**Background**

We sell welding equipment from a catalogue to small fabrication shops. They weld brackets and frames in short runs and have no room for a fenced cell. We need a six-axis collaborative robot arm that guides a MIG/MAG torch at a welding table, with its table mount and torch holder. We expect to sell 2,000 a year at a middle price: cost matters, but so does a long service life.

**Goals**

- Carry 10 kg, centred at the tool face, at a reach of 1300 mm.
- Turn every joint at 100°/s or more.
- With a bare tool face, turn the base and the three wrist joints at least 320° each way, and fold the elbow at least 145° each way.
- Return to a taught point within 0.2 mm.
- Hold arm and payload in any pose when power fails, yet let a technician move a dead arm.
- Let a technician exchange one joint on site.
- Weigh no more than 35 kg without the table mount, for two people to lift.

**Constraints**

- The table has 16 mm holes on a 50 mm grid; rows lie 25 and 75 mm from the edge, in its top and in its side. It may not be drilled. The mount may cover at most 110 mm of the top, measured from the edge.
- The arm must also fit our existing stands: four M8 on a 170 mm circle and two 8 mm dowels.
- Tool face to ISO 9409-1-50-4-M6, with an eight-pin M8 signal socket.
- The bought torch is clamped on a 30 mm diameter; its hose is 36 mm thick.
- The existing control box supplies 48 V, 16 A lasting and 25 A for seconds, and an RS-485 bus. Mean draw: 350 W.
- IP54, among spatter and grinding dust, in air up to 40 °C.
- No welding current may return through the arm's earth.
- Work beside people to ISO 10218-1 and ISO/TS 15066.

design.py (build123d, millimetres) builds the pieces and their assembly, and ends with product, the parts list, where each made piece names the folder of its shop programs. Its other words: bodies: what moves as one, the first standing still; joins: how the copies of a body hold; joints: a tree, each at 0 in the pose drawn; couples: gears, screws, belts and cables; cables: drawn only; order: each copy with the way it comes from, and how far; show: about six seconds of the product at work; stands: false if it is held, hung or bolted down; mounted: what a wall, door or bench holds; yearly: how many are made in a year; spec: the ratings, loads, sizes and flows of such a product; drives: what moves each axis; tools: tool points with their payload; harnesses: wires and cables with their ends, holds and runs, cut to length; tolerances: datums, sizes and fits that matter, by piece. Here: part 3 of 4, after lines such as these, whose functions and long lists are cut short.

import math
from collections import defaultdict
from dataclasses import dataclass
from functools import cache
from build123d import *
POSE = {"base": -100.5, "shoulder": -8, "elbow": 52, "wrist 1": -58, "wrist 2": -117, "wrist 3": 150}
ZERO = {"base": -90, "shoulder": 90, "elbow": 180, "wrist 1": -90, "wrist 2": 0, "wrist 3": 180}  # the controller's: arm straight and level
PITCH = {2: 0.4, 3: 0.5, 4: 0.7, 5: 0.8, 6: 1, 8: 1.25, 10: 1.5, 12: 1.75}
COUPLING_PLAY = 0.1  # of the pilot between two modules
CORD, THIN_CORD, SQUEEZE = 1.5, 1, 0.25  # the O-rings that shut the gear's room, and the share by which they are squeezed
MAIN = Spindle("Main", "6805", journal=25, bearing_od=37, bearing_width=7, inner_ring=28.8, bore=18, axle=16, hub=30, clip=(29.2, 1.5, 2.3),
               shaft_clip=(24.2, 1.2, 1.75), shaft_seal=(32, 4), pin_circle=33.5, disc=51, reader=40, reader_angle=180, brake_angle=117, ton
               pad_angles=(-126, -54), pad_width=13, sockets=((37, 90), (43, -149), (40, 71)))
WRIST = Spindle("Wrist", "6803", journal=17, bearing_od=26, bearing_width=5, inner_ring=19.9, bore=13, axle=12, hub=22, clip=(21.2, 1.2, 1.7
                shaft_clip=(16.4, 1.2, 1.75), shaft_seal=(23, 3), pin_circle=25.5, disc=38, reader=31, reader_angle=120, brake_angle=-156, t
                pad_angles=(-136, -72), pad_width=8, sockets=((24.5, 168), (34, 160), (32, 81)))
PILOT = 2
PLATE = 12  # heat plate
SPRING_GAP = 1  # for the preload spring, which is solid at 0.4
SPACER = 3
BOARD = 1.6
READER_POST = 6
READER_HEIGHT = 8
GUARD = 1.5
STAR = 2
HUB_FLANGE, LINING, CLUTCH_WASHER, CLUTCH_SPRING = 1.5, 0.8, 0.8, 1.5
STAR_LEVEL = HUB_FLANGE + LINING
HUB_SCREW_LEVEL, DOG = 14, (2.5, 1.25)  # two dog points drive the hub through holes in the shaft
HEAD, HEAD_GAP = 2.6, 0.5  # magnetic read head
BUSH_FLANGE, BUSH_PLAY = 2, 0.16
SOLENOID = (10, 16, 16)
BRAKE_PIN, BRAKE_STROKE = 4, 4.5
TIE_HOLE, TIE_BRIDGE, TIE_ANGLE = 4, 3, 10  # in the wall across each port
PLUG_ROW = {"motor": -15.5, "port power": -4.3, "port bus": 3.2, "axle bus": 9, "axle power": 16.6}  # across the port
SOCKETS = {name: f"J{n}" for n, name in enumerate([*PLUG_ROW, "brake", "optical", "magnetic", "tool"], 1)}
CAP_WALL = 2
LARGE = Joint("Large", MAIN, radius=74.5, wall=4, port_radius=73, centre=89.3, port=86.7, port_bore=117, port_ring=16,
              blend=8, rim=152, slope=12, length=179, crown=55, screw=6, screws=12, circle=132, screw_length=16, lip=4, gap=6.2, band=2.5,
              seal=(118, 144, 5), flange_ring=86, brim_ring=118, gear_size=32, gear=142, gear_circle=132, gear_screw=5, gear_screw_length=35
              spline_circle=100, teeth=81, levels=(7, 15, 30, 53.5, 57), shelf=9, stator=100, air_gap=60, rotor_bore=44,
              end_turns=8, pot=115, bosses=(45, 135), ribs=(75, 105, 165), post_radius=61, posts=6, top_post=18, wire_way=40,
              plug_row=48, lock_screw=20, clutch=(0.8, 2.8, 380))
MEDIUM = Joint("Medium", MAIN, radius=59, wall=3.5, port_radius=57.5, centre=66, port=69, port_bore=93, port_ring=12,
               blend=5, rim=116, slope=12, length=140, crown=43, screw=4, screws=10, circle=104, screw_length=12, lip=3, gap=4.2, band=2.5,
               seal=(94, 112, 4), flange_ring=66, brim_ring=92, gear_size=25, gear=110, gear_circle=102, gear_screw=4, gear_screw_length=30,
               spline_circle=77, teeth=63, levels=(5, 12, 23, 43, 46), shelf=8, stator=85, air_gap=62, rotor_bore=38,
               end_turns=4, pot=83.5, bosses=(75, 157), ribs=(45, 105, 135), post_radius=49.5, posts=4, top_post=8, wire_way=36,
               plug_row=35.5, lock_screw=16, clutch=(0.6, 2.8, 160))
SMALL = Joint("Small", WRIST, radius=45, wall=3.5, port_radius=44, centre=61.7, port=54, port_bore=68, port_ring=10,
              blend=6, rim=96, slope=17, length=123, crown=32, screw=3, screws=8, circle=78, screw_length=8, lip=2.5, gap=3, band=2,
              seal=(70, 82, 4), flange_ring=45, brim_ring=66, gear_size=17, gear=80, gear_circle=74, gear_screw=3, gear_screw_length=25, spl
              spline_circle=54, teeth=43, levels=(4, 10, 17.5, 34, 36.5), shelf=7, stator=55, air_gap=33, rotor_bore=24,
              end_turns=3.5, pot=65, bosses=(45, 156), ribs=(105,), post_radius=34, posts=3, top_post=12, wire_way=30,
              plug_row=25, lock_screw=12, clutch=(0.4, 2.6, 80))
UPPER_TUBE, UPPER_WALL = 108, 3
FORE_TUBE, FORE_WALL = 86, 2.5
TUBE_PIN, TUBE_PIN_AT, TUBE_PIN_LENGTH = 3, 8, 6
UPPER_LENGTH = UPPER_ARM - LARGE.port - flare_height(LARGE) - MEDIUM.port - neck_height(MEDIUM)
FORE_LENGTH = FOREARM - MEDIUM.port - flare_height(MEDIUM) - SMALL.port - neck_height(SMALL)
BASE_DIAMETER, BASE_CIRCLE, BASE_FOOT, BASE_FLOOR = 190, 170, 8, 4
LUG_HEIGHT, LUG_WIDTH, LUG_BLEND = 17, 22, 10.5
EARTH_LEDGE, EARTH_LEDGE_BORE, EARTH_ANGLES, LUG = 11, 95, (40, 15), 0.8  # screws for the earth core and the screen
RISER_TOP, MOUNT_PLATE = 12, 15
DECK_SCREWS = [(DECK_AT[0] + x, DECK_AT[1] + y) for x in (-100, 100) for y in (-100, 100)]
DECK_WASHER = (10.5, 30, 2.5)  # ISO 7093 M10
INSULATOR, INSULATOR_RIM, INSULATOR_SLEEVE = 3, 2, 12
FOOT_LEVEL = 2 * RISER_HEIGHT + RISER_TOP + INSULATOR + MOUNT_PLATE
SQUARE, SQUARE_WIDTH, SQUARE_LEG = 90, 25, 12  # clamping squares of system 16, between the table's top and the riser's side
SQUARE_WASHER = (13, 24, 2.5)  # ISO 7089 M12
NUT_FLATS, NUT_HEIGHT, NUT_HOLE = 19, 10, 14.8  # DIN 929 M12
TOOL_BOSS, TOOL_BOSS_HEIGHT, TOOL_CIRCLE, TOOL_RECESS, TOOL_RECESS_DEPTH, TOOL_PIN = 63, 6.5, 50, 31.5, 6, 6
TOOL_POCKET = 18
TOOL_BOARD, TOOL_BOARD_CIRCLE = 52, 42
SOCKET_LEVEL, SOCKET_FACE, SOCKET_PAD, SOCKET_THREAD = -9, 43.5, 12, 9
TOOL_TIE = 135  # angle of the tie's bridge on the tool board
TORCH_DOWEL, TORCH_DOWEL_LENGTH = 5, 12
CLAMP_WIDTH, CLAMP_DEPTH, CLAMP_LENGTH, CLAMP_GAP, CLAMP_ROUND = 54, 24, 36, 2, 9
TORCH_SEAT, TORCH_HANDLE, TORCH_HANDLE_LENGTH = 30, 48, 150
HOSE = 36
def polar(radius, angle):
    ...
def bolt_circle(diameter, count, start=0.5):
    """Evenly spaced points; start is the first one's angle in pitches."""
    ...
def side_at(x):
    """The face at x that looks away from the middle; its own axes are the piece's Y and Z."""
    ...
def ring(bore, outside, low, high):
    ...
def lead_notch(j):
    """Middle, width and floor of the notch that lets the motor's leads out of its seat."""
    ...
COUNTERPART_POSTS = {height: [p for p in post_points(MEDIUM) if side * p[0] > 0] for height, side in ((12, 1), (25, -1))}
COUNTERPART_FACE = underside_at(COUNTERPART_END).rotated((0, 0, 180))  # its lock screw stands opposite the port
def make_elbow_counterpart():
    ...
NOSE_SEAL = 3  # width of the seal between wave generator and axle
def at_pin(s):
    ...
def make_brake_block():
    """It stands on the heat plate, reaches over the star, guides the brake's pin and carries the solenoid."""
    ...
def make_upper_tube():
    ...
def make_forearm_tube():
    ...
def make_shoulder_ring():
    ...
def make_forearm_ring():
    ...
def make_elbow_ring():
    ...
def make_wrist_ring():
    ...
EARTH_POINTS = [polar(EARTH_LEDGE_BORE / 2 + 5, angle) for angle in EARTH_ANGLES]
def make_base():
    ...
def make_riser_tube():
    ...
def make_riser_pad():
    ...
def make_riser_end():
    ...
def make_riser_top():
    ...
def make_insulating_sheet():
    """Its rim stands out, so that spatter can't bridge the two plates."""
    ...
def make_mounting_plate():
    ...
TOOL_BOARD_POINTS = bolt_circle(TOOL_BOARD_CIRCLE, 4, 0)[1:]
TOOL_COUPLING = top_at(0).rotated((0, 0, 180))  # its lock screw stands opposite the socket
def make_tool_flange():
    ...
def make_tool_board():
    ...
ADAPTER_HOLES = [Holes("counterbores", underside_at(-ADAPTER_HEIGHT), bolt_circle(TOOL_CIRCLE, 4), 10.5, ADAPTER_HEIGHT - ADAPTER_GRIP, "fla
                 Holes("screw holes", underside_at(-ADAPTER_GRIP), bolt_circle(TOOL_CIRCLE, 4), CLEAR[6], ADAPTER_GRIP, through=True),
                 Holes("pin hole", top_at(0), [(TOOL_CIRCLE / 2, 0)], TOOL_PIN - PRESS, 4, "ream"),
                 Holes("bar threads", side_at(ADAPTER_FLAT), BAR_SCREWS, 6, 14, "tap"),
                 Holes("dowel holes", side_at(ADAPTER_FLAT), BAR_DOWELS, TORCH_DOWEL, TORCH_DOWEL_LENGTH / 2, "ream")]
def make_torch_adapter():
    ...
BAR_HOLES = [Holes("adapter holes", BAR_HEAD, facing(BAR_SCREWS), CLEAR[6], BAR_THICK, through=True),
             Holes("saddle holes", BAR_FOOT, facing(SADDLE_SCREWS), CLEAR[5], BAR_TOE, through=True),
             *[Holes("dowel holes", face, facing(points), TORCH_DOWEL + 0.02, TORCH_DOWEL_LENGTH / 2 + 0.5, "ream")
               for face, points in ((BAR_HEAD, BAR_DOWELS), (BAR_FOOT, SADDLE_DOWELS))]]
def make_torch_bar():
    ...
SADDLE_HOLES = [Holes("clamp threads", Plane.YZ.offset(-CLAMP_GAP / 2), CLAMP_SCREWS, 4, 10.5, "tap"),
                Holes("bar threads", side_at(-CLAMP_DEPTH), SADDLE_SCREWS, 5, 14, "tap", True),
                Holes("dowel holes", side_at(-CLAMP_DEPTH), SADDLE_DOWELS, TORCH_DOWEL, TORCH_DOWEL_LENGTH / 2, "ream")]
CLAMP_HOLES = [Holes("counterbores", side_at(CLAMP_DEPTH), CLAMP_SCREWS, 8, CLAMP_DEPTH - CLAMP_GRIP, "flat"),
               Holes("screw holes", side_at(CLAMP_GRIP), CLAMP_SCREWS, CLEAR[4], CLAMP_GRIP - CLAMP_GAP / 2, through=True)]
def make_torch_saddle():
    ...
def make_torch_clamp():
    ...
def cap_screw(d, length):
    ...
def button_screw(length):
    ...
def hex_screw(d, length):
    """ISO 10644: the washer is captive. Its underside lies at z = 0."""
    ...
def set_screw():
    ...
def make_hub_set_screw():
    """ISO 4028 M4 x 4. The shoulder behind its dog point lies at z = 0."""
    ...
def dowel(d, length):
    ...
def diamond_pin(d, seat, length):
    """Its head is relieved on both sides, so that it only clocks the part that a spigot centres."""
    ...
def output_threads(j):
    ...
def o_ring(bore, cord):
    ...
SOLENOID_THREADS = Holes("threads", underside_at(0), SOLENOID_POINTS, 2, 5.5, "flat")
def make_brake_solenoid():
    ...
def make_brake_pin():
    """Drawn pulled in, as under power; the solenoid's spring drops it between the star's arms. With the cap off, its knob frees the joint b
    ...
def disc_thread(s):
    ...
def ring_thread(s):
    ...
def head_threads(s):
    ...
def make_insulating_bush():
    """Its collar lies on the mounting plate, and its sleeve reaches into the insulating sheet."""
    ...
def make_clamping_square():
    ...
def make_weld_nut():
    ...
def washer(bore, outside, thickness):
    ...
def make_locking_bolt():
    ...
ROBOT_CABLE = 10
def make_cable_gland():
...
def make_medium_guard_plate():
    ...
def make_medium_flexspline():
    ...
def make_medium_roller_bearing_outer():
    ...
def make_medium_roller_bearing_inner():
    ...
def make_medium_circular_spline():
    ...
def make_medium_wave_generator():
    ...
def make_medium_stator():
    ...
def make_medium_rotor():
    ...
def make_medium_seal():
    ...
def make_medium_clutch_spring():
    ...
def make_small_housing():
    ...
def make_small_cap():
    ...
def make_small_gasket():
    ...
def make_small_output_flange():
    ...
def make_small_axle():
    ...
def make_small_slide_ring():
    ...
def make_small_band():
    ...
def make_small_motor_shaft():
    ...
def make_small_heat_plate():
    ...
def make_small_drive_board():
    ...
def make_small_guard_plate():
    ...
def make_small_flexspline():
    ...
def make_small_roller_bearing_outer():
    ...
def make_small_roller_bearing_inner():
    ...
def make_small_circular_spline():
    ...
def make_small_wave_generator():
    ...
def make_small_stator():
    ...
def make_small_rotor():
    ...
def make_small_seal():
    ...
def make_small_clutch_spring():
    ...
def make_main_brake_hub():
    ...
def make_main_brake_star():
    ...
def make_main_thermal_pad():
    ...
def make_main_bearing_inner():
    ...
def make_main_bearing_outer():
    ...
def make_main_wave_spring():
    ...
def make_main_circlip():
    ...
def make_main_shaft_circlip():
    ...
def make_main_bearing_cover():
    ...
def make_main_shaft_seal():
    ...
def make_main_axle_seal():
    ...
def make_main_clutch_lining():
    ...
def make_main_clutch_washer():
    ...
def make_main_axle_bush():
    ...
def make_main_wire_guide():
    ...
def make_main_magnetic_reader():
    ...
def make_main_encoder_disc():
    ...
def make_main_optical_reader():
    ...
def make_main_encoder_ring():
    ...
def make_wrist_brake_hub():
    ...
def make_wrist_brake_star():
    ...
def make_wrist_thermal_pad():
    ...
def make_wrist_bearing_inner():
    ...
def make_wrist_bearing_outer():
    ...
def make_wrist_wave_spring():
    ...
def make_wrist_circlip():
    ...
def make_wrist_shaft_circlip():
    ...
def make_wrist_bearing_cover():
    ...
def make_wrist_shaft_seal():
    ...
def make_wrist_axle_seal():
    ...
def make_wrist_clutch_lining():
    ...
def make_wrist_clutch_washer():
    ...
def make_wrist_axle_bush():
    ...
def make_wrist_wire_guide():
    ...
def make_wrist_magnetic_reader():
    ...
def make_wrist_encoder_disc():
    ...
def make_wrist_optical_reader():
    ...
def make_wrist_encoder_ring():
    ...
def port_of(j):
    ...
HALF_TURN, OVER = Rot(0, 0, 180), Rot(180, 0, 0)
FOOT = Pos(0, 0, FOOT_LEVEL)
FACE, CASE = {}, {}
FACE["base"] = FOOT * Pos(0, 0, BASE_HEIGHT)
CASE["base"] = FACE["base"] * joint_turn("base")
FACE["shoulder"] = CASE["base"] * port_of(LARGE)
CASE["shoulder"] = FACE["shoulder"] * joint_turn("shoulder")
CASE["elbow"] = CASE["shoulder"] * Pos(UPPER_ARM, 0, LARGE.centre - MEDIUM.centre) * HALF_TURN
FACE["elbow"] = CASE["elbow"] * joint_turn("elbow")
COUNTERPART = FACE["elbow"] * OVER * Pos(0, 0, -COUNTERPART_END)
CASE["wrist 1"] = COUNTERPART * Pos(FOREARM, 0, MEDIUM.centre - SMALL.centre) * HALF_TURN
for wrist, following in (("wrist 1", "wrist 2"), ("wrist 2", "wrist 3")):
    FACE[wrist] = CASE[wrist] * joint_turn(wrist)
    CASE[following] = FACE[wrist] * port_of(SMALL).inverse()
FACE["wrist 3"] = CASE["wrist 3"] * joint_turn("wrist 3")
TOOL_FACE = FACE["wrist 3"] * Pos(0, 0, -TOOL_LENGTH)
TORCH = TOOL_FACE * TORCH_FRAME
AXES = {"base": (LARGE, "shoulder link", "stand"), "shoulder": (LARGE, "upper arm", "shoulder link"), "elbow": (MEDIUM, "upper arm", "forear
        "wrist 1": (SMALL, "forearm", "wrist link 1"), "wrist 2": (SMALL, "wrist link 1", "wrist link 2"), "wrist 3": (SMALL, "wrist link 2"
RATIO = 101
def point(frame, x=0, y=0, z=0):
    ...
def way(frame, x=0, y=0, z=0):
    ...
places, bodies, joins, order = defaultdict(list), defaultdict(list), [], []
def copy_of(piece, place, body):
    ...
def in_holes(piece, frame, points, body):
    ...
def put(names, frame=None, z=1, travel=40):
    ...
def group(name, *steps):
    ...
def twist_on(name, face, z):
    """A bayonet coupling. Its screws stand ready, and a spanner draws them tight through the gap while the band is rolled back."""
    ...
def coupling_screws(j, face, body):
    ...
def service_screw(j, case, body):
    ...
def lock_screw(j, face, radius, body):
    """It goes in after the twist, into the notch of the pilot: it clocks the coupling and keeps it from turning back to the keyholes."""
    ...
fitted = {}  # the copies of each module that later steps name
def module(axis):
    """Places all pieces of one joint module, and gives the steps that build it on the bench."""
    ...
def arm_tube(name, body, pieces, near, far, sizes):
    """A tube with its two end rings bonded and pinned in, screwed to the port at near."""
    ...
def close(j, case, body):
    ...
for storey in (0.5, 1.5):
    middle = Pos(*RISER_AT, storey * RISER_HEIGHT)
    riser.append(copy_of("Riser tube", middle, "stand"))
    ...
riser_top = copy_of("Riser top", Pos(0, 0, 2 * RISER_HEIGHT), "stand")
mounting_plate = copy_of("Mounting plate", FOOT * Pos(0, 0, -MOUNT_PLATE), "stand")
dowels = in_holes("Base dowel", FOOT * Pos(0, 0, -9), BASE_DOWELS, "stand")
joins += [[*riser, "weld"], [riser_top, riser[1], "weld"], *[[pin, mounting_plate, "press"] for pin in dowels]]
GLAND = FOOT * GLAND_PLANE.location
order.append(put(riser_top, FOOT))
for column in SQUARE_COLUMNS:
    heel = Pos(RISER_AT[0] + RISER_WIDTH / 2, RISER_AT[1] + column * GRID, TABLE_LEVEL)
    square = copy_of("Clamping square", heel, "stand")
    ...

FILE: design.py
order += [put(copy_of("Insulating sheet", FOOT * Pos(0, 0, -MOUNT_PLATE - INSULATOR), "stand"), FOOT), put(mounting_plate, FOOT),
          *[put(in_holes(piece, FOOT * Pos(0, 0, z), DECK_SCREWS, "stand"), FOOT)  # at 16 N m, 14 MPa on the collars
            for piece, z in (("Insulating bush", 0), ("Plate washer", INSULATOR), ("Screw M10x35", INSULATOR + DECK_WASHER[2]))],
          put(dowels, FOOT), put(copy_of("Base", FOOT, "stand"), FOOT),
          put(in_holes("Screw M8x30", FOOT * Pos(0, 0, LUG_HEIGHT), bolt_circle(BASE_CIRCLE, 4), "stand"), FOOT, travel=60),
          put(copy_of("Cable gland", GLAND, "stand"), GLAND), put(in_holes("Earth screw", FOOT * Pos(0, 0, EARTH_LEDGE + LUG), EARTH_POINTS, "stand"), FOOT)]

# The arm, from the base outward
ELBOW_PORT, WRIST_PORT = CASE["elbow"] * port_of(MEDIUM), CASE["wrist 1"] * port_of(SMALL)
for axis in ("base", "shoulder"):
    order += [coupling_screws(LARGE, FACE[axis], AXES[axis][2]), module(axis), twist_on(axis + " joint", FACE[axis], 1),
              lock_screw(LARGE, FACE[axis], LARGE.port_radius, AXES[axis][2])]
order += [service_screw(LARGE, CASE["shoulder"], "upper arm"),
          *arm_tube("upper tube", "upper arm", ("Shoulder ring", "Upper tube", "Elbow ring"), (LARGE, CASE["shoulder"] * port_of(LARGE)),
                    (MEDIUM, ELBOW_PORT), (UPPER_TUBE, UPPER_LENGTH)),
          module("elbow"), twist_on("elbow joint", ELBOW_PORT, -1)]
order[-2]["steps"].append(coupling_screws(MEDIUM, ELBOW_PORT, "upper arm"))
order += [lock_screw(MEDIUM, ELBOW_PORT, MEDIUM.port_radius, "upper arm"),
          group("counterpart", put(copy_of("Elbow counterpart", COUNTERPART, "forearm")), coupling_screws(MEDIUM, FACE["elbow"], "forearm"),
                *[put(in_holes(f"Post M3x{height}", COUNTERPART * Pos(0, 0, MEDIUM.cap_boss - height), points, "forearm"), COUNTERPART)
                  for height, points in COUNTERPART_POSTS.items()],
                service_screw(MEDIUM, COUNTERPART, "forearm")),
          twist_on("counterpart", FACE["elbow"], -1), lock_screw(MEDIUM, COUNTERPART * COUNTERPART_FACE.location, MEDIUM.radius, "forearm"),
          *arm_tube("forearm tube", "forearm", ("Forearm ring", "Forearm tube", "Wrist ring"), (MEDIUM, COUNTERPART * port_of(MEDIUM)),
                    (SMALL, WRIST_PORT), (FORE_TUBE, FORE_LENGTH)),
          module("wrist 1"), twist_on("wrist 1 joint", WRIST_PORT, -1)]
order[-2]["steps"].append(coupling_screws(SMALL, WRIST_PORT, "forearm"))
order.append(lock_screw(SMALL, WRIST_PORT, SMALL.port_radius, "forearm"))
for carrier, axis in (("wrist 1", "wrist 2"), ("wrist 2", "wrist 3")):
    order += [module(axis), twist_on(axis + " joint", FACE[carrier], -1)]
    order[-2]["steps"].append(coupling_screws(SMALL, FACE[carrier], AXES[axis][1]))
    order.append(lock_screw(SMALL, FACE[carrier], SMALL.port_radius, AXES[axis][1]))

# Tool flange
FLANGE = FACE["wrist 3"]
TOOL_FLOOR = FLANGE * Pos(0, 0, -TOOL_POCKET)
SOCKET = FLANGE * side_at(SOCKET_FACE).location * Pos(0, SOCKET_LEVEL)
order += [group("tool flange", put(copy_of("Tool flange", FLANGE, "tool")), put(copy_of("Tool socket", SOCKET, "tool"), SOCKET),
                put(in_holes("Board spacer", TOOL_FLOOR, TOOL_BOARD_POINTS, "tool"), FLANGE), put(copy_of("Tool board", TOOL_FLOOR * Pos(0, 0, SPACER), "tool"), FLANGE),
                put(in_holes("Screw M3x10", TOOL_FLOOR * Pos(0, 0, SPACER + BOARD), TOOL_BOARD_POINTS, "tool"), FLANGE), coupling_screws(SMALL, FLANGE, "tool")),
          twist_on("tool flange", FLANGE, -1), lock_screw(SMALL, FLANGE * TOOL_COUPLING.location, SMALL.flange_radius, "tool")]

# Slide rings and caps
for axis, (size, link, _) in AXES.items():
    order += [put(fitted[axis]["slide ring"]) | {"in_place": "opened"}, *close(size, CASE[axis], link)]
order += close(MEDIUM, COUNTERPART, "forearm")

# Torch
adapter, tool_pin = copy_of("Torch adapter", TOOL_FACE, "tool"), copy_of("Tool pin", TOOL_FACE * Pos(TOOL_CIRCLE / 2, 0, -4), "tool")
saddle, clamp = copy_of("Torch saddle", TORCH, "tool"), copy_of("Torch clamp", TORCH, "tool")
torch = [copy_of("Torch handle", TORCH, "tool"), copy_of("Torch neck", TORCH, "tool"), copy_of("Gas nozzle", TORCH * NOZZLE_FRAME, "tool")]
adapter_dowels, saddle_dowels = [in_holes("Torch dowel", frame * holes.face.location * Pos(0, 0, -holes.depth), holes.points, "tool")
                                 for frame, holes in ((TOOL_FACE, ADAPTER_HOLES[-1]), (TORCH, SADDLE_HOLES[-1]))]
joins += [[pin, adapter, "press"] for pin in (tool_pin, *adapter_dowels)] + [[pin, saddle, "press"] for pin in saddle_dowels]


def screws_in(piece, frame, holes, from_behind=False):
    face, turn = frame * holes.face.location, Pos(0, 0, -holes.depth) * OVER if from_behind else Pos()
    return put([copy_of(piece, face * Pos(*p) * turn, "tool") for p in holes.points], face * turn, travel=45)


OUTWARD, ACROSS_TORCH = TOOL_FACE * Rot(0, 90, 0), TORCH * Rot(0, 90, 0)
order += [group("adapter", put(adapter), put(tool_pin, TOOL_FACE), put(adapter_dowels, OUTWARD)),
          put("@adapter", TOOL_FACE, -1), screws_in("Screw M6x25", TOOL_FACE, ADAPTER_HOLES[1]),
          put(copy_of("Torch bar", TOOL_FACE, "tool"), OUTWARD), screws_in("Screw M6x30", TOOL_FACE, BAR_HOLES[0], True),
          group("saddle", put(saddle), put(saddle_dowels, ACROSS_TORCH, -1)), put("@saddle", ACROSS_TORCH), screws_in("Screw M5x18", TOOL_FACE, BAR_HOLES[1], True),
          put(torch, ACROSS_TORCH, travel=60), put(clamp, ACROSS_TORCH), screws_in("Screw M4x20", TORCH, CLAMP_HOLES[1])]

# ================================================================ wiring
# Rails   48 V, 16 A lasting and 25 A for seconds, limited by the control box: through the robot cable, handed on from board to board.
#         Lasting draws: base 4 A, shoulder 4, elbow 3, each wrist 1.5, tool 0.5. Full torque at full speed (18 A in a large joint) is a peak.
#         The 200 C wires as far as the elbow bear the box's limit. The elbow's board hands on through a 6.3 A fuse, each wrist's through 5 A.
#         The stop button on the pendant halts the motors, then opens the box's contactors: the drives lose this rail and every brake pin drops.
#         12 V, 1 A: step-down converter of each drive board, for its gate drivers and brake. 3.3 V, 0.15 A: a second converter behind it.
#         The 12 V converter locks out under 37 V, whatever Q7 and the processor do: a sinking shoulder generates that only at 97 degrees a second.
#         24 V, 0.6 A: step-down converter of the tool board, for the tool's socket.
# Motor   three 100 V half bridges of its joint's board (BSC040N10NS5 in the main joints, CSD19537Q3 in the wrists), socket J1, "motor leads".
# Brake   low-side switch Q7 and the converter's lock-out, each enough to drop the pin; socket J6, "brake leads".
#         The processor's watchdog, on its own clock, opens Q7 if the program hangs.
# Sensors optical encoder on a timer input, J7, "optical leads"; magnetic encoder on SPI, J8, "magnetic leads".
# Earth   the robot cable's earth core and screen, each on a screw in the base. The ledge and all coupling faces are masked from the coats.
#         The arm is insulated from the welding circuit at both ends: under the mounting plate, and by the torch's handle.
# Twist   through the axles of base, shoulder and wrists the fine-stranded PTFE wires lie loose, so that each twists by itself
#         over its whole free length and slides in the wire guide. Only the bus pair is laid up.
# Bus     RS-485 on a twisted pair from plug to plug, J3 and J4, closed by 120 ohms on the tool board. All lengths
DRAW, TOOL_DRAW = {LARGE: 4, MEDIUM: 3, SMALL: 1.5}, 0.5
FEED = {axis: TOOL_DRAW + sum(DRAW[j] for j, _, _ in list(AXES.values())[n:]) for n, axis in enumerate(AXES)}  # amps into each board
FUSE = {MEDIUM: 6.3, SMALL: 5}
MOTOR_WIRE = {LARGE: ("AWG14", 19.3, 2.6), MEDIUM: ("AWG16", 12, 2.2), SMALL: ("AWG20", 3, 2.2)}  # size, amps at the rated torque, pitch at the winding
MOTOR_LEADS = {LARGE: 90, MEDIUM: 74, SMALL: 65}
SENSOR_LEADS = {MAIN: (20, 20, 36), WRIST: (19, 19, 30)}
SENSOR_NETS = {"brake": "+12V BRAKE", "optical": "+3V3 GND ENC_A ENC_B ENC_Z", "magnetic": "+3V3 GND SCK MISO MOSI CS"}
TOOL_NETS = "AIN2 AIN3 DIN0 DIN1 +24V OUT0 OUT1 GND"
AXLE_TAILS = {LARGE: (82, 86), MEDIUM: (62, 68), SMALL: (52, 62)}
PORT_TAILS = {LARGE: (51, 24), MEDIUM: (47, 24), SMALL: (37, 22)}
PORT_RISE = 38
PAIRS = ("power", "bus")
# A wrist's board takes 48 V on a JST VH and hands it on, fused, on a Micro-Fit, so that neither plug fits the other's socket
LIKE_PLUGS = "by the side that their wires come from; both bus sockets have the same pin-out, so a swap does no harm"


def socket(board, name):
    spades = name.endswith("power") and board.startswith((LARGE.name, MEDIUM.name))
    return {"board": board, "ref": SOCKETS[name]} | ({"by": "spade 4.8"} if spades else {"keyed": LIKE_PLUGS} if name.endswith("bus") else {})


def leads(name, after, unit, plug, run, nets, size, colours, amps):
    """The wires that a bought unit comes with, crimped into a plug."""
    return {"name": name, "after": after, "ends": {"unit": {"by": "lead", **unit}, "plug": plug}, "runs": [["unit", *run, "plug"]],
            "wires": [[net, f"unit.{n}", f"plug.{n}", f"{size} PTFE {colour}", amps] for n, (net, colour) in enumerate(zip(nets.split(), colours.split()), 1)]}


def module_leads(axis):
    j, case, parts = AXES[axis][0], CASE[axis], fitted[axis]
    s, (middle, _, floor), (size, amps, pitch) = j.spindle, lead_notch(j), MOTOR_WIRE[j]
    winding = {"on": parts["stator"], "at": point(case, j.stator / 2 - 3, middle, (floor + j.coil[1]) / 2), "out": way(case, x=1), "row": way(case, y=1), "pitch": pitch}
    rise = [MOTOR_LEADS[j], *(point(case, j.pot_radius + 5, middle, z) for z in (j.pot + PLATE, j.deck + 16))]
    found = [leads(f"{axis} motor leads", parts["stator"], winding, socket(parts["board"], "motor") | {"after": parts["board"]}, rise, "U V W", size, "blue yellow green", amps)]
    exits = {"solenoid": at_pin(s) * Pos(0, -SOLENOID[1] / 2, j.deck + 13) * HALF_TURN,
             "reader": Rot(0, 0, s.reader_angle) * Pos(s.reader, 13.5, j.deck + READER_POST + READER_HEIGHT - 1),
             "head": Pos(0, s.poles / 2 + 4, j.guard - HEAD + 0.6)}
    for (name, nets), (unit, place), length in zip(SENSOR_NETS.items(), exits.items(), SENSOR_LEADS[s]):
        end = {"on": parts[unit], "at": point(case * place), "out": way(case * place, y=1), "row": way(case * place, x=1), "pitch": 1}
        found.append(leads(f"{axis} {name} leads", f"@{axis} guard", end, socket(parts["board"], name), [length], nets, "AWG30",
                           "red black white brown green yellow", 0.2 if name == "brake" else 0.03))
    return found


def board_side(key, board, plugs, hold, tails, over=((), ())):
    """Where a wire set parts into its power and bus pairs: the two plugs, the hold and the two tails."""
    too_wide = lambda pair: (plugs, pair) == ("axle", "power") and board.startswith(SMALL.name)  # for the axle's bore
    return ({f"{key} {pair}": socket(board, f"{plugs} {pair}") | {"fitted_in_place": too_wide(pair)} for pair in PAIRS},
            {key: hold}, [[key, tail, *points, f"{key} {pair}"] for pair, tail, points in zip(PAIRS, tails, over)])


BUNDLE = {LARGE: 4.2, MEDIUM: 4.6, SMALL: 2.5}  # across the wires in each axle


def at_axle(key, axis, bundle=None):
    j, case = AXES[axis][0], CASE[axis]
    tie = {"tie": fitted[axis]["bush"], "at": point(case, (bundle or BUNDLE[j]) / 2 + 0.1 - j.spindle.tongue, 0, j.guard + GUARD + BUSH_FLANGE + 4), "along": way(case, z=1)}
    over = [[point(case, j.plug_row / 2, PLUG_ROW[f"axle {pair}"] / 2, j.length - CAP_WALL - 4)] for pair in PAIRS]
    return board_side(key, fitted[axis]["board"], "axle", tie, AXLE_TAILS[j], over)


def at_port(key, axis, bundle):
    """The wires are tied down on the wall across the port, and part above it."""
    j, case = AXES[axis][0], CASE[axis]
    bridge = case * Rot(0, 0, TIE_ANGLE)
    tie = {"tie": fitted[axis]["housing"], "at": point(bridge, j.radius - j.wall / 2, 0, j.rib_top + bundle / 2 + 0.2), "along": way(bridge, y=-1), "after": f"@{axis} guard"}
    fork = {"at": point(case, j.plug_row + 13, 2, j.deck + 8), "along": way(case, z=1), "body": AXES[axis][1]}
    over = [[point(case, j.plug_row + 6, PLUG_ROW[f"port {pair}"] / 2, j.deck + height)] for pair, height in zip(PAIRS, (27, 17))]
    ends, holds, tails = board_side(key, fitted[axis]["board"], "port", tie, PORT_TAILS[j], over)
    return ends, holds | {key + " fork": fork}, [[key, PORT_RISE, key + " fork"], *([key + " fork", *tail[1:]] for tail in tails)]


def wire_set(name, after, start, run, finish, size, amps, cover=None):
    """48 V and the bus from one board to the next. The free length between its two ties takes up the joint's twist."""
    fused = start[0].get("from power", {}).get("board", "").startswith(tuple(j.name for j in FUSE))
    cores = [("+48V_OUT>+48V" if fused else "+48V", "power.1", f"{size} red", amps), ("GND", "power.2", f"{size} black", amps),
             ("BUS_A", "bus.1", "AWG26 PTFE flex twisted pair white", 0.05), ("BUS_B", "bus.2", "AWG26 PTFE flex twisted pair black", 0.05)]
    tails = [{"via": tail, "cover": "twisted"} if not tail[-1].endswith("power") else tail for tail in start[2] + finish[2]]
    trunk = {"via": ["from", *run, "to"]} | ({"cover": cover} if cover else {})
    return {"name": name, "after": after, "ends": start[0] | finish[0], "holds": start[1] | finish[1], "runs": [trunk, *tails],
            "wires": [[net, f"from {pin}", f"to {pin}", wire, load] for net, pin, wire, load in cores]}


def down_axle(axis):
    return [point(CASE[axis], z=z) for z in (AXES[axis][0].magnet - 10, AXES[axis][0].levels[1])]


def slack_in_port(axis):
    """From the middle of a port's face, round its room, to the tie."""
    j, port = AXES[axis][0], CASE[axis] * port_of(AXES[axis][0])
    return [point(port, *polar(share * j.port_bore, angle), -depth * (j.port - j.pot_radius)) for share, angle, depth in ((0.2, 180, 0.2), (0.36, -130, 0.4), (0.36, -80, 0.5))]


def toward_tie(axis):
    j = AXES[axis][0]
    return point(CASE[axis], j.port, 0.3 * j.port_bore, (j.rib_top + j.centre) / 2)


harnesses = [harness for axis in AXES for harness in module_leads(axis)]
TOOL_DECK = TOOL_FLOOR * Pos(0, 0, SPACER + BOARD)
TOOL_BRIDGE = TOOL_DECK * Rot(0, 0, TOOL_TIE)
harnesses += [
    wire_set("shoulder wire set", "@shoulder joint", at_axle("from", "shoulder"), [320, *down_axle("shoulder"), *slack_in_port("base")],
             at_port("to", "base", BUNDLE[LARGE]), "1.5 mm2 PTFE flex", FEED["shoulder"]),
    wire_set("upper arm wire set", "@elbow joint", at_port("from", "shoulder", 6), [515, toward_tie("shoulder"), toward_tie("elbow")],
             at_port("to", "elbow", 6), "AWG16 silicone", FEED["elbow"], "braid"),
    wire_set("forearm wire set", "@wrist 1 joint", at_axle("from", "elbow"), [705, *down_axle("elbow"), point(COUNTERPART, 25, 0, MEDIUM.centre - 10), toward_tie("wrist 1")],
             at_port("to", "wrist 1", BUNDLE[MEDIUM]), "AWG20 silicone", FEED["wrist 1"], "braid"),
    *[wire_set(f"{axis} wire set", f"@{axis} joint", at_axle("from", carrier), [190, *down_axle(carrier), *slack_in_port(axis)],
               at_port("to", axis, BUNDLE[SMALL]), "AWG22 PTFE flex", FEED[axis])
      for carrier, axis in (("wrist 1", "wrist 2"), ("wrist 2", "wrist 3"))],
    wire_set("tool wire set", "@wrist 3 joint", at_axle("from", "wrist 3"), [185, *down_axle("wrist 3"), *(point(TOOL_DECK, *polar(r, a), 10) for r, a in ((15, 10), (25, 70)))],
             board_side("to", "Tool board-1", "port", {"tie": "Tool board-1", "at": point(TOOL_BRIDGE, (TOOL_BOARD - TIE_BRIDGE) / 2, 0, BUNDLE[SMALL] / 2 + 0.2),
                                                       "along": way(TOOL_BRIDGE, y=1)}, (48, 54)), "AWG22 PTFE flex", TOOL_DRAW),
    leads("tool socket leads", "Tool board-1", {"on": "Tool socket-1", "at": point(SOCKET, z=-SOCKET_THREAD), "out": way(SOCKET, z=-1), "row": way(SOCKET, x=1), "pitch": 0.8},
          socket("Tool board-1", "tool") | {"fitted_in_place": True}, [25], TOOL_NETS, "AWG26", "white brown green yellow grey pink blue red", 0.6)]

robot_cable = wire_set("robot cable", "@base joint", ({}, {}, []),
                       [370, *(point(FOOT, *polar(r, a), 22) for r, a in ((36, 170), (42, 230), (36, 290))), *down_axle("base")[::-1]],
                       at_axle("to", "base", 4.8), "AWG14 PTFE flex", FEED["base"])
robot_cable["ends"] |= {"from": {"by": "strip", "at": point(GLAND, z=-25), "along": way(GLAND, z=-1)},
                        "control box": {"by": "open", "at": point(GLAND, 0, FOOT_LEVEL, 110), "out": way(FOOT, z=1)}}
robot_cable["holds"]["gland"] = {"by": "Cable gland-1", "at": point(GLAND, z=15), "along": way(GLAND, z=1)}
robot_cable["runs"].append(["control box", 280, "gland", 40, "from"])
for n, (net, wire, length) in enumerate((("PE", "AWG14 silicone green-yellow", 56), ("SCREEN", "AWG20 silicone grey", 60))):
    lug = FOOT * Pos(*EARTH_POINTS[n], EARTH_LEDGE) * Rot(0, 0, EARTH_ANGLES[n])
    robot_cable["ends"][net] = {"on": f"Earth screw-{n + 1}", "by": "ring M4", "at": point(lug), "out": way(lug, x=-1), "row": way(lug, z=1),
                                "after": f"Earth screw-{n + 1}"}
    robot_cable["runs"].append(["from", length, net])
    robot_cable["wires"].append([net, "from", f"{net}.1", wire, 0])
for n, wire in enumerate(robot_cable["wires"], 1):
    wire[1] = f"from.{n}"
# A hybrid cable, 6 m long: two power cores, the earth core, a twisted pair, and the screen's drain wire. Only its first stretch is laid
robot_cable["cables"] = [{"kind": "hybrid screened robot cable, 3 x AWG14 and a twisted pair", "d": ROBOT_CABLE, "from": "control box", "to": "from",
                          "cores": [[net, str(n), str(n), f"{wire.split()[-1]} {wire.split()[0]}", amps]
                                    for n, (net, _, _, wire, amps) in enumerate(robot_cable["wires"], 1)]}]
harnesses.append(robot_cable)


def copies(piece, shape):
    return [place * shape for place in places[piece]]


if __name__ == "__main__":
    assembly = Compound(children=[
        *copies("Large housing", make_large_housing()),  # Large housing
        *copies("Large cap", make_large_cap()),  # Large cap
        *copies("Large gasket", make_large_gasket()),  # Large gasket
        *copies("Large output flange", make_large_output_flange()),  # Large output flange
        *copies("Large axle", make_large_axle()),  # Large axle
        *copies("Large slide ring", make_large_slide_ring()),  # Large slide ring
        *copies("Large band", make_large_band()),  # Large band
        *copies("Large motor shaft", make_large_motor_shaft()),  # Large motor shaft
        *copies("Large heat plate", make_large_heat_plate()),  # Large heat plate
        *copies("Large drive board", make_large_drive_board()),  # Large drive board
        *copies("Large guard plate", make_large_guard_plate()),  # Large guard plate
        *copies("Large flexspline", make_large_flexspline()),  # Large flexspline
        *copies("Large roller bearing outer", make_large_roller_bearing_outer()),  # Large roller bearing outer
        *copies("Large roller bearing inner", make_large_roller_bearing_inner()),  # Large roller bearing inner
        *copies("Large circular spline", make_large_circular_spline()),  # Large circular spline
        *copies("Large wave generator", make_large_wave_generator()),  # Large wave generator
        *copies("Large stator", make_large_stator()),  # Large stator
        *copies("Large rotor", make_large_rotor()),  # Large rotor
        *copies("Large seal", make_large_seal()),  # Large seal
        *copies("Large flange O-ring", o_ring(LARGE.flange_ring, CORD)),  # Large flange O-ring
        *copies("Large brim O-ring", o_ring(LARGE.brim_ring, THIN_CORD)),  # Large brim O-ring
        *copies("Large clutch spring", make_large_clutch_spring()),  # Large clutch spring
        *copies("Medium housing", make_medium_housing()),  # Medium housing
        *copies("Medium cap", make_medium_cap()),  # Medium cap
        *copies("Medium gasket", make_medium_gasket()),  # Medium gasket
        *copies("Medium output flange", make_medium_output_flange()),  # Medium output flange
        *copies("Medium axle", make_medium_axle()),  # Medium axle
        *copies("Medium slide ring", make_medium_slide_ring()),  # Medium slide ring
        *copies("Medium band", make_medium_band()),  # Medium band
        *copies("Medium motor shaft", make_medium_motor_shaft()),  # Medium motor shaft
        *copies("Medium heat plate", make_medium_heat_plate()),  # Medium heat plate
        *copies("Medium drive board", make_medium_drive_board()),  # Medium drive board
        *copies("Medium guard plate", make_medium_guard_plate()),  # Medium guard plate
        *copies("Medium flexspline", make_medium_flexspline()),  # Medium flexspline
        *copies("Medium roller bearing outer", make_medium_roller_bearing_outer()),  # Medium roller bearing outer
        *copies("Medium roller bearing inner", make_medium_roller_bearing_inner()),  # Medium roller bearing inner
        *copies("Medium circular spline", make_medium_circular_spline()),  # Medium circular spline
        *copies("Medium wave generator", make_medium_wave_generator()),  # Medium wave generator
        *copies("Medium stator", make_medium_stator()),  # Medium stator
        *copies("Medium rotor", make_medium_rotor()),  # Medium rotor
        *copies("Medium seal", make_medium_seal()),  # Medium seal
        *copies("Medium flange O-ring", o_ring(MEDIUM.flange_ring, CORD)),  # Medium flange O-ring
        *copies("Medium brim O-ring", o_ring(MEDIUM.brim_ring, THIN_CORD)),  # Medium brim O-ring
        *copies("Medium clutch spring", make_medium_clutch_spring()),  # Medium clutch spring
        *copies("Small housing", make_small_housing()),  # Small housing
        *copies("Small cap", make_small_cap()),  # Small cap
        *copies("Small gasket", make_small_gasket()),  # Small gasket
        *copies("Small output flange", make_small_output_flange()),  # Small output flange
        *copies("Small axle", make_small_axle()),  # Small axle
        *copies("Small slide ring", make_small_slide_ring()),  # Small slide ring
        *copies("Small band", make_small_band()),  # Small band
        *copies("Small motor shaft", make_small_motor_shaft()),  # Small motor shaft
        *copies("Small heat plate", make_small_heat_plate()),  # Small heat plate
        *copies("Small drive board", make_small_drive_board()),  # Small drive board
        *copies("Small guard plate", make_small_guard_plate()),  # Small guard plate
        *copies("Small flexspline", make_small_flexspline()),  # Small flexspline
        *copies("Small roller bearing outer", make_small_roller_bearing_outer()),  # Small roller bearing outer
        *copies("Small roller bearing inner", make_small_roller_bearing_inner()),  # Small roller bearing inner
        *copies("Small circular spline", make_small_circular_spline()),  # Small circular spline
        *copies("Small wave generator", make_small_wave_generator()),  # Small wave generator
        *copies("Small stator", make_small_stator()),  # Small stator
        *copies("Small rotor", make_small_rotor()),  # Small rotor
        *copies("Small seal", make_small_seal()),  # Small seal
        *copies("Small flange O-ring", o_ring(SMALL.flange_ring, CORD)),  # Small flange O-ring
        *copies("Small brim O-ring", o_ring(SMALL.brim_ring, THIN_CORD)),  # Small brim O-ring
        *copies("Small clutch spring", make_small_clutch_spring()),  # Small clutch spring
        *copies("Main brake hub", make_main_brake_hub()),  # Main brake hub
        *copies("Main brake star", make_main_brake_star()),  # Main brake star
        *copies("Main thermal pad", make_main_thermal_pad()),  # Main thermal pad
        *copies("Main bearing inner", make_main_bearing_inner()),  # Main bearing inner
        *copies("Main bearing outer", make_main_bearing_outer()),  # Main bearing outer
        *copies("Main wave spring", make_main_wave_spring()),  # Main wave spring
        *copies("Main circlip", make_main_circlip()),  # Main circlip
        *copies("Main shaft circlip", make_main_shaft_circlip()),  # Main shaft circlip
        *copies("Main bearing cover", make_main_bearing_cover()),  # Main bearing cover
        *copies("Main shaft seal", make_main_shaft_seal()),  # Main shaft seal
        *copies("Main axle seal", make_main_axle_seal()),  # Main axle seal
        *copies("Main clutch lining", make_main_clutch_lining()),  # Main clutch lining
        *copies("Main clutch washer", make_main_clutch_washer()),  # Main clutch washer
        *copies("Main axle bush", make_main_axle_bush()),  # Main axle bush
        *copies("Main wire guide", make_main_wire_guide()),  # Main wire guide
        *copies("Main cover O-ring", o_ring(MAIN.cover_ring, CORD)),  # Main cover O-ring
        *copies("Main magnetic reader", make_main_magnetic_reader()),  # Main magnetic reader
        *copies("Main encoder disc", make_main_encoder_disc()),  # Main encoder disc
        *copies("Main optical reader", make_main_optical_reader()),  # Main optical reader
        *copies("Main encoder ring", make_main_encoder_ring()),  # Main encoder ring
        *copies("Wrist brake hub", make_wrist_brake_hub()),  # Wrist brake hub
        *copies("Wrist brake star", make_wrist_brake_star()),  # Wrist brake star
        *copies("Wrist thermal pad", make_wrist_thermal_pad()),  # Wrist thermal pad
        *copies("Wrist bearing inner", make_wrist_bearing_inner()),  # Wrist bearing inner
        *copies("Wrist bearing outer", make_wrist_bearing_outer()),  # Wrist bearing outer
        *copies("Wrist wave spring", make_wrist_wave_spring()),  # Wrist wave spring
        *copies("Wrist circlip", make_wrist_circlip()),  # Wrist circlip
        *copies("Wrist shaft circlip", make_wrist_shaft_circlip()),  # Wrist shaft circlip
        *copies("Wrist bearing cover", make_wrist_bearing_cover()),  # Wrist bearing cover
        *copies("Wrist shaft seal", make_wrist_shaft_seal()),  # Wrist shaft seal
        *copies("Wrist axle seal", make_wrist_axle_seal()),  # Wrist axle seal
        *copies("Wrist clutch lining", make_wrist_clutch_lining()),  # Wrist clutch lining
        *copies("Wrist clutch washer", make_wrist_clutch_washer()),  # Wrist clutch washer
        *copies("Wrist axle bush", make_wrist_axle_bush()),  # Wrist axle bush
        *copies("Wrist wire guide", make_wrist_wire_guide()),  # Wrist wire guide
        *copies("Wrist cover O-ring", o_ring(WRIST.cover_ring, CORD)),  # Wrist cover O-ring
        *copies("Wrist magnetic reader", make_wrist_magnetic_reader()),  # Wrist magnetic reader
        *copies("Wrist encoder disc", make_wrist_encoder_disc()),  # Wrist encoder disc
        *copies("Wrist optical reader", make_wrist_optical_reader()),  # Wrist optical reader
        *copies("Wrist encoder ring", make_wrist_encoder_ring()),  # Wrist encoder ring
        *copies("Elbow counterpart", make_elbow_counterpart()),  # Elbow counterpart
        *copies("Upper tube", make_upper_tube()),  # Upper tube
        *copies("Forearm tube", make_forearm_tube()),  # Forearm tube
        *copies("Shoulder ring", make_shoulder_ring()),  # Shoulder ring
        *copies("Elbow ring", make_elbow_ring()),  # Elbow ring
        *copies("Forearm ring", make_forearm_ring()),  # Forearm ring
        *copies("Wrist ring", make_wrist_ring()),  # Wrist ring
        *copies("Base", make_base()),  # Base
        *copies("Tool flange", make_tool_flange()),  # Tool flange
        *copies("Tool board", make_tool_board()),  # Tool board
        *copies("Mounting plate", make_mounting_plate()),  # Mounting plate
        *copies("Insulating sheet", make_insulating_sheet()),  # Insulating sheet
        *copies("Riser tube", make_riser_tube()),  # Riser tube
        *copies("Riser pad", make_riser_pad()),  # Riser pad
        *copies("Riser end", make_riser_end()),  # Riser end
        *copies("Riser top", make_riser_top()),  # Riser top
        *copies("Torch adapter", make_torch_adapter()),  # Torch adapter
        *copies("Torch bar", make_torch_bar()),  # Torch bar
        *copies("Torch saddle", make_torch_saddle()),  # Torch saddle
        *copies("Torch clamp", make_torch_clamp()),  # Torch clamp
        *copies("Brake block", make_brake_block()),  # Brake block
        *copies("Brake solenoid", make_brake_solenoid()),  # Brake solenoid
        *copies("Brake pin", make_brake_pin()),  # Brake pin
        *copies("Hub set screw", make_hub_set_screw()),  # Hub set screw
        *copies("Cable gland", make_cable_gland()),  # Cable gland
        *copies("Tool socket", make_tool_socket()),  # Tool socket
        *copies("Torch handle", make_torch_handle()),  # Torch handle
        *copies("Torch neck", make_torch_neck()),  # Torch neck
        *copies("Gas nozzle", make_gas_nozzle()),  # Gas nozzle
        *copies("Screw M2x6", cap_screw(2, 6)),  # Screw M2x6
        *copies("Screw M2x10", cap_screw(2, 10)),  # Screw M2x10
        *copies("Screw M3x10", cap_screw(3, 10)),  # Screw M3x10
        *copies("Screw M3x12", cap_screw(3, 12)),  # Screw M3x12
        *copies("Screw M3x20", cap_screw(3, 20)),  # Screw M3x20
        *copies("Screw M3x25", cap_screw(3, 25)),  # Screw M3x25
        *copies("Screw M4x12", cap_screw(4, 12)),  # Screw M4x12
        *copies("Screw M4x20", cap_screw(4, 20)),  # Screw M4x20
        *copies("Screw M4x25", cap_screw(4, 25)),  # Screw M4x25
        *copies("Screw M4x30", cap_screw(4, 30)),  # Screw M4x30
        *copies("Screw M5x18", cap_screw(5, 18)),  # Screw M5x18
        *copies("Screw M5x30", cap_screw(5, 30)),  # Screw M5x30
        *copies("Screw M5x35", cap_screw(5, 35)),  # Screw M5x35
        *copies("Screw M6x16", cap_screw(6, 16)),  # Screw M6x16
        *copies("Screw M6x25", cap_screw(6, 25)),  # Screw M6x25
        *copies("Screw M6x30", cap_screw(6, 30)),  # Screw M6x30
        *copies("Screw M8x30", cap_screw(8, 30)),  # Screw M8x30
        *copies("Screw M10x35", cap_screw(10, 35)),  # Screw M10x35
        *copies("Screw M12x40", cap_screw(12, 40)),  # Screw M12x40
        *copies("Weld nut", make_weld_nut()),  # Weld nut
        *copies("Washer M12", washer(*SQUARE_WASHER)),  # Washer M12
        *copies("Plate washer", washer(*DECK_WASHER)),  # Plate washer
        *copies("Insulating bush", make_insulating_bush()),  # Insulating bush
        *copies("Clamping square", make_clamping_square()),  # Clamping square
        *copies("Locking bolt", make_locking_bolt()),  # Locking bolt
        *copies("Coupling screw M6", hex_screw(LARGE.screw, LARGE.screw_length)),  # Coupling screw M6
        *copies("Coupling screw M4", hex_screw(MEDIUM.screw, MEDIUM.screw_length)),  # Coupling screw M4
        *copies("Coupling screw M3", hex_screw(SMALL.screw, SMALL.screw_length)),  # Coupling screw M3
        *copies("Post M3x6", post(6)),  # Post M3x6
        *copies("Post M3x8", post(8)),  # Post M3x8
        *copies("Post M3x12", post(12)),  # Post M3x12
        *copies("Post M3x18", post(18)),  # Post M3x18
        *copies("Post M3x20", post(20)),  # Post M3x20
        *copies("Post M3x25", post(25)),  # Post M3x25
        *copies("Lock screw M3x12", cap_screw(3, 12)),  # Lock screw M3x12
        *copies("Lock screw M3x16", cap_screw(3, 16)),  # Lock screw M3x16
        *copies("Lock screw M3x20", cap_screw(3, 20)),  # Lock screw M3x20
        *copies("Earth screw", cap_screw(4, 6)),  # Earth screw
        *copies("Torch dowel", dowel(TORCH_DOWEL, TORCH_DOWEL_LENGTH)),  # Torch dowel
        *copies("Cap screw", button_screw(8)),  # Cap screw
        *copies("Service screw", cap_screw(3, 5)),  # Service screw
        *copies("Base dowel", dowel(8, 16)),  # Base dowel
        *copies("Tool pin", diamond_pin(TOOL_PIN, 4, 10)),  # Tool pin
        *copies("Tube pin", dowel(TUBE_PIN, TUBE_PIN_LENGTH)),  # Tube pin
        *copies("Disc set screw", set_screw()),  # Disc set screw
        *copies("Board spacer", ring(3.2, 6, 0, SPACER)),  # Board spacer
    ])


# ================================================================ the product
def made(name, material, finish, **more):
    return {name: {"folder": name.lower().replace(" ", "_"), "material": material, "finish": finish, **more}}


def bought(name, what, finish, material, grams, **more):
    return {name: {"bought": what, "finish": finish, "material": material, "grams": grams, **more}}


def threads_of(holes):
    ends = [[list(holes.face.from_local_coords((*p, z))) for z in (0, -holes.depth)] for p in holes.points]
    return [{"male": False, "d": holes.d, "pitch": holes.pitch, "from": a, "to": b} for a, b in ends]


def thread(male, d, pitch, start, end):
    return {"male": male, "d": d, "pitch": pitch, "from": [0, 0, start], "to": [0, 0, end]}


WROUGHT, BRIGHT, GREY, BLUE, DARK = "aluminium 6061-T6", "aluminium", "#727478 paint", "#8fbdd3 plastic", "#25292e paint"
# The castings are A356-T6: they are solution treated and aged before they are machined, which their routes leave out
# All screws but those of the caps go in with medium thread lock. The lip seals are thin sections made to order
pieces = {}

# Estimated grams: flexspline, outer ring, inner ring, rigid ring, wave generator, stator, rotor. Then the motor's lasting and peak N m.
for j, grams, torque in ((LARGE, (260, 950, 800, 420, 470, 980, 250), (4, 8)), (MEDIUM, (120, 440, 370, 200, 200, 350, 230), (1.9, 4.5)),
                         (SMALL, (50, 210, 170, 75, 75, 150, 35), (0.46, 1.2))):
    for part in ("output flange", "heat plate"):
        pieces |= made(f"{j.name} {part}", WROUGHT, BRIGHT)
    pieces |= made(f"{j.name} axle", "stainless steel 420", "steel") | {f"Lock screw M3x{j.lock_screw}": {"bought": f"ISO4762 M3x{j.lock_screw}", "finish": "zinc steel"}}
    pieces |= (made(f"{j.name} housing", "aluminium A356", GREY) | made(f"{j.name} cap", "PP", BLUE) | made(f"{j.name} motor shaft", "steel C45", "steel")
               | made(f"{j.name} gasket", "foam", "black rubber") | made(f"{j.name} band", "rubber EPDM", "black rubber")
               | made(f"{j.name} slide ring", "PTFE", "white plastic", flexible=True) | made(f"{j.name} guard plate", "aluminium 5052-H32", BRIGHT)
               | made(f"{j.name} drive board", "FR4", "green plastic"))
    pieces |= {f"{j.name} flange O-ring": {"bought": f"ORING {j.flange_ring}x{CORD}", "material": "rubber NBR"},
               f"{j.name} brim O-ring": {"bought": f"ORING {j.brim_ring}x{THIN_CORD}", "material": "rubber NBR"}}
    # The reducer comes with a seal in its roller bearing, and O-rings between its own rings
    reducer = f"strain wave reducer, hollow hat type, size {j.gear_size} ratio 100, with crossed roller bearing"
    for part, g in zip(("flexspline", "roller bearing outer", "roller bearing inner", "circular spline", "wave generator"), grams):
        more = {"threads": threads_of(output_threads(j))} if part == "roller bearing inner" else {}
        pieces |= bought(f"{j.name} {part}", reducer, "steel", "steel", g, **more)
    motor = f"frameless servo motor {j.stator} mm, 48 V, {torque[0]} N m, {torque[1]} N m peak"
    pieces |= (bought(f"{j.name} stator", motor, "copper", "steel", grams[5]) | bought(f"{j.name} rotor", motor, "blackened steel", "steel", grams[6])
               | bought(f"{j.name} seal", "radial lip seal {} x {} x {}".format(*j.seal), "black rubber", "rubber NBR", round(j.seal[1] / 8))
               | bought(f"{j.name} clutch spring", "wave spring washer for a {} mm shaft, strip {}, free height {}, {} N at {}".format(j.spindle.hub, *j.clutch, CLUTCH_SPRING),
                        "steel", "spring steel", round(j.spindle.hub * j.clutch[0] / 8, 1), flexible=True)
               | bought(f"Coupling screw M{j.screw}", f"hexagon screw ISO 10644 M{j.screw} x {j.screw_length} 8.8 with captive washer and thread lock patch", "zinc steel",
                        "steel", round(j.screw ** 3 / 32, 1), threads=[thread(True, j.screw, PITCH[j.screw], 0, -j.shank)]))
for s in (MAIN, WRIST):
    optical = f"optical incremental encoder with index, {s.disc} mm disc on a hub, 3.3 V"
    magnetic = f"absolute magnetic encoder, {s.poles} mm ring with its read head, SPI, 3.3 V"
    pieces |= (made(f"{s.name} brake hub", "steel C45", "blackened steel") | made(f"{s.name} brake star", "wear steel 450 HB", "blackened steel")
               | made(f"{s.name} clutch washer", "stainless spring steel 301", "steel") | made(f"{s.name} bearing cover", WROUGHT, BRIGHT)
               | made(f"{s.name} thermal pad", "silicone", "grey rubber") | made(f"{s.name} axle bush", "acetal (POM)", "black plastic")
               | made(f"{s.name} wire guide", "acetal (POM)", "black plastic")
               | {f"{s.name} cover O-ring": {"bought": f"ORING {s.cover_ring}x{CORD}", "material": "rubber NBR"}}
               | {f"{s.name} bearing {side}": {"bought": f"BEARING {s.bearing}"} for side in ("inner", "outer")}  # sealed on both sides
               | bought(f"{s.name} wave spring", f"wave spring washer for a {s.bearing_od} mm bore, 40 N at {SPRING_GAP}", "steel", "spring steel", round(s.bearing_od / 62, 1), flexible=True)
               | bought(f"{s.name} circlip", f"lugless circlip, snap ring SW {s.hub} x {s.clip[1]}", "blackened steel", "spring steel", round(math.prod(s.clip) / 38, 1), flexible=True)
               | bought(f"{s.name} shaft circlip", f"lugless circlip, snap ring SW {s.journal} x {s.shaft_clip[1]}", "blackened steel", "spring steel", round(math.prod(s.shaft_clip) / 38, 1), flexible=True)
               | bought(f"{s.name} shaft seal", "radial lip seal {} x {} x {}".format(s.journal, *s.shaft_seal), "black rubber", "rubber NBR", 2)
               | bought(f"{s.name} axle seal", f"radial lip seal {s.axle} x {s.seat} x {NOSE_SEAL}", "black rubber", "rubber NBR", 1)
               | bought(f"{s.name} clutch lining", f"friction washer {s.hub} x {s.lining} x {LINING}, dry, friction 0.35", "#5a4034 plastic", "phenolic laminate", 0.6)
               | bought(f"{s.name} encoder disc", optical, "steel", WROUGHT, round(s.disc / 9), threads=threads_of(disc_thread(s)))
               | bought(f"{s.name} optical reader", optical, "#5a4034 plastic", "PC", 4)
               | bought(f"{s.name} encoder ring", magnetic, "black plastic", "stainless steel 430", s.axle + 4, threads=threads_of(ring_thread(s)))
               | bought(f"{s.name} magnetic reader", magnetic, "green plastic", "FR4", 4, threads=threads_of(head_threads(s))))
for height, stud in POSTS.items():
    pieces |= bought(f"Post M3x{height}", f"hexagon standoff M3 x {height}, male-female", "nickel", "brass C360", round(0.2 * height + 0.4, 1),
                     threads=[thread(True, 3, 0.5, 0, -stud), thread(False, 3, 0.5, height, height - post_thread(height))])
for name in ("Upper tube", "Forearm tube", "Shoulder ring", "Elbow ring", "Forearm ring", "Wrist ring", "Base", "Tool flange", "Mounting plate",
             "Torch adapter", "Torch bar", "Torch saddle", "Torch clamp"):
    pieces |= made(name, WROUGHT, BRIGHT)
for name in ("Riser tube", "Riser pad", "Riser end", "Riser top"):
    pieces |= made(name, "mild steel S235", DARK)
BRAKE_UNIT = f"spring-return pull solenoid 12 V 2 W with hardened {BRAKE_PIN} mm locking pin and release knob, stroke {BRAKE_STROKE}"
TORCH_UNIT = "MIG/MAG machine torch 400 A, water cooled, 35 degree neck"
pieces |= (made("Elbow counterpart", "aluminium A356", GREY) | made("Tool board", "FR4", "green plastic") | made("Brake block", "sintered steel", "steel")
           | {f"Screw M{d}x{length}": {"bought": f"ISO4762 M{d}x{length}"} for d, length in CAP_SCREWS}
           | {"Cap screw": {"bought": "ISO7380 M3x8", "finish": "zinc steel"}, "Service screw": {"bought": "ISO4762 M3x5", "finish": "zinc steel"},
              "Earth screw": {"bought": "ISO4762 M4x6", "finish": "zinc steel"}, "Cable gland": {"bought": "GLAND M16"},
              "Disc set screw": {"bought": "ISO4026 M3x3"}, "Torch dowel": {"bought": f"ISO2338 {TORCH_DOWEL}x{TORCH_DOWEL_LENGTH}"},
              "Base dowel": {"bought": "ISO2338 8x16"}}
           | made("Insulating sheet", "phenolic laminate", "black plastic")
           | bought("Insulating bush", "insulating sleeve with collar for M10 flange bolts", "black plastic", "phenolic laminate", 3.4)
           | bought("Plate washer", "washer ISO 7093 M10", "zinc steel", "steel", 12) | {"Washer M12": {"bought": "ISO7089 M12", "finish": "blackened steel"}}
           | bought("Weld nut", "hexagon weld nut DIN 929 M12", "steel", "mild steel S235", 14, threads=[thread(False, 12, PITCH[12], 0, NUT_HEIGHT)])
           | bought("Clamping square", f"clamping square {SQUARE} x {SQUARE} x {SQUARE_WIDTH} for system 16 welding tables", "blackened steel", "steel", 340)
           | bought("Locking bolt", "ball-lock clamping bolt for system 16 welding tables", "blackened steel", "steel", 110)
           | bought("Tool pin", f"diamond locating pin {TOOL_PIN} x 10", "steel", "steel", 2)
           | bought("Tube pin", f"grooved pin DIN 1473 {TUBE_PIN} x {TUBE_PIN_LENGTH}", "blackened steel", "steel", 0.3)
           | bought("Board spacer", f"spacer 3.2 x 6 x {SPACER}", "aluminium", WROUGHT, 0.2)
           | bought("Brake solenoid", BRAKE_UNIT, "zinc steel", "steel", 14, threads=threads_of(SOLENOID_THREADS)) | bought("Brake pin", BRAKE_UNIT, "steel", "steel", 4)
           | bought("Hub set screw", "set screw with dog point ISO 4028 M4 x 4, thread lock patch", "blackened steel", "steel", 0.3, threads=[thread(True, 4, PITCH[4], 4 - DOG[1], 0)])
           | bought("Tool socket", "M8 panel socket, 8 pins, with leads and dust cap", "nickel", "brass C360", 8, threads=[thread(True, 8, 1, 0, -SOCKET_THREAD)])
           | bought("Torch handle", TORCH_UNIT, "black plastic", "PA6-GF30", 520) | bought("Torch neck", TORCH_UNIT, "chrome", "brass C360", 170)
           | bought("Gas nozzle", TORCH_UNIT, "nickel", "copper", 70))
for d, length in ((LARGE.screw, LARGE.screw_length), (MEDIUM.screw, MEDIUM.screw_length), (8, 30), (10, 35)):  # those of flared rings, foot and plate are bright
    pieces[f"Screw M{d}x{length}"]["finish"] = "zinc steel"

# Every module can turn 360 degrees each way from its zero. The elbow's range ends here where the folded arm meets itself;
# the shoulder's is set in the controller to suit the mount
SWING = {axis: 360 for axis in AXES} | {"elbow": 163}
RANGES = {axis: [ZERO[axis] - POSE[axis] + side * SWING[axis] for side in (-1, 1)] for axis in AXES}
# Lasting N m: the motor's through the gear at 75%, or what the gear bears if that is less. Then the controller's limits, N m and degrees a second.
RATINGS = {LARGE: (280, 330, 120), MEDIUM: (140, 150, 180), SMALL: (35, 56, 180)}
joints, couples, drives = [], [], []
for axis, (j, still, output) in AXES.items():
    housing_turns = j is LARGE
    line = {"type": "hinge", "at": point(CASE[axis], z=j.levels[2]), "axis": way(CASE[axis], z=1)}
    joints += [{"name": axis, "on": output if housing_turns else still, "moves": still if housing_turns else output, "range": RANGES[axis], **line},
               {"name": axis + " rotor", "on": still, "moves": axis + " rotor", **line},
               {"name": axis + " clutch", "on": axis + " rotor", "moves": axis + " brake star", "holds_by": [fitted[axis]["lining"], fitted[axis]["star"]],
                **line, "at": point(CASE[axis], z=j.hub + STAR_LEVEL + STAR / 2)}]
    number = fitted[axis]["housing"].rpartition("-")[2]
    # The solenoid holds its pin up only under power; without, its own spring drops the pin between the star's arms
    joints.append({"name": axis + " brake", "type": "slide", "on": still, "moves": axis + " brake pin", "axis": way(CASE[axis], z=-1), "range": [0, BRAKE_STROKE],
                   "at": point(CASE[axis], *polar(j.spindle.pin_circle, j.spindle.brake_angle), j.deck), "holds_by": [fitted[axis]["solenoid"], fitted[axis]["pin"]]})
    couples.append({"follows": axis + " rotor", "drive": axis, "ratio": -RATIO if housing_turns else RATIO, "unit": True,
                    "between": [f"{j.name} wave generator-{number}", f"{j.name} circular spline-{number}"]})
    drives.append({"joint": axis, "by": [f"{j.name} stator-{number}", f"{j.name} rotor-{number}"], "brake": True, **dict(zip(("rated", "peak", "speed"), RATINGS[j]))})

# The hose package comes with the torch, and carries welding current, wire, gas and water. It hangs in an arch from a boom
torch_hose = {"d": HOSE, "finish": "black rubber",
              "through": [["tool", point(TORCH, z=CLAMP_LENGTH / 2 + TORCH_HANDLE_LENGTH), way(TORCH, z=1)], ["tool", [735, -365, 520], [-0.45, -0.1, 0.9]],
                          ["stand", [580, -370, 1020], [-0.15, 0, 1]], ["stand", [410, -400, 1300], [-1, -0.1, 0]], ["stand", [230, -420, 1025], [-0.3, 0, -1]],
                          ["stand", [140, -420, 620], [-0.2, 0, -1]], ["stand", [0, -420, 170], [-0.4, 0, -1]], ["stand", [-200, -420, HOSE / 2], [-1, 0, 0]]]}

WELD_PATH = [((-2.3, 9.2, -9.7, 0.7, -0.5, 2.6), 0.6, True), ((-5.9, 19.9, -18.1, 4.9, -1.1, 6.5), 0.6, True), ((-19, 11, 8, 40, -20, 23), 0.6, False),
             ((10.9, -3.4, -0.5, -20.5, 33.4, -76.4), 1, False), ((27.6, -1, -2.8, -17.8, 41.1, -91.4), 0.8, True), ((42.8, -2.2, 0, -11.9, 47.3, -106), 0.8, True),
             ((38, 11, 17, 24, 37, -72), 0.6, False), ((0, 0, 0, 0, 0, 0), 0.9, False)]


def fit(at, size, **more):
    return {"at": at, "size": size, **more}


def level_within(at, place):
    return {"at": at, "place": place}


def drawing(datums, *features):
    return {"general": "ISO 2768-mK", "datums": datums, "features": list(features)}


def in_pilot_bore(j, face):
    return point(face.location, y=j.port_bore / 2, z=-PILOT)


def on_pilot(j):
    return [0, (j.port_bore - COUPLING_PLAY) / 2, -PILOT / 2]


def on_coupling(j, face=Plane.XY):
    return point(face.location, x=-j.port_bore / 2 - 1.2)


# The gear's shoulder and seat are the datums of a housing; the seats that carry the motor shaft run true to them.
# The lengths held on housing, shaft and heat plate keep the preload spring's gap within 0.16, and its bearing's width adds up to 0.12.
tolerances = {}
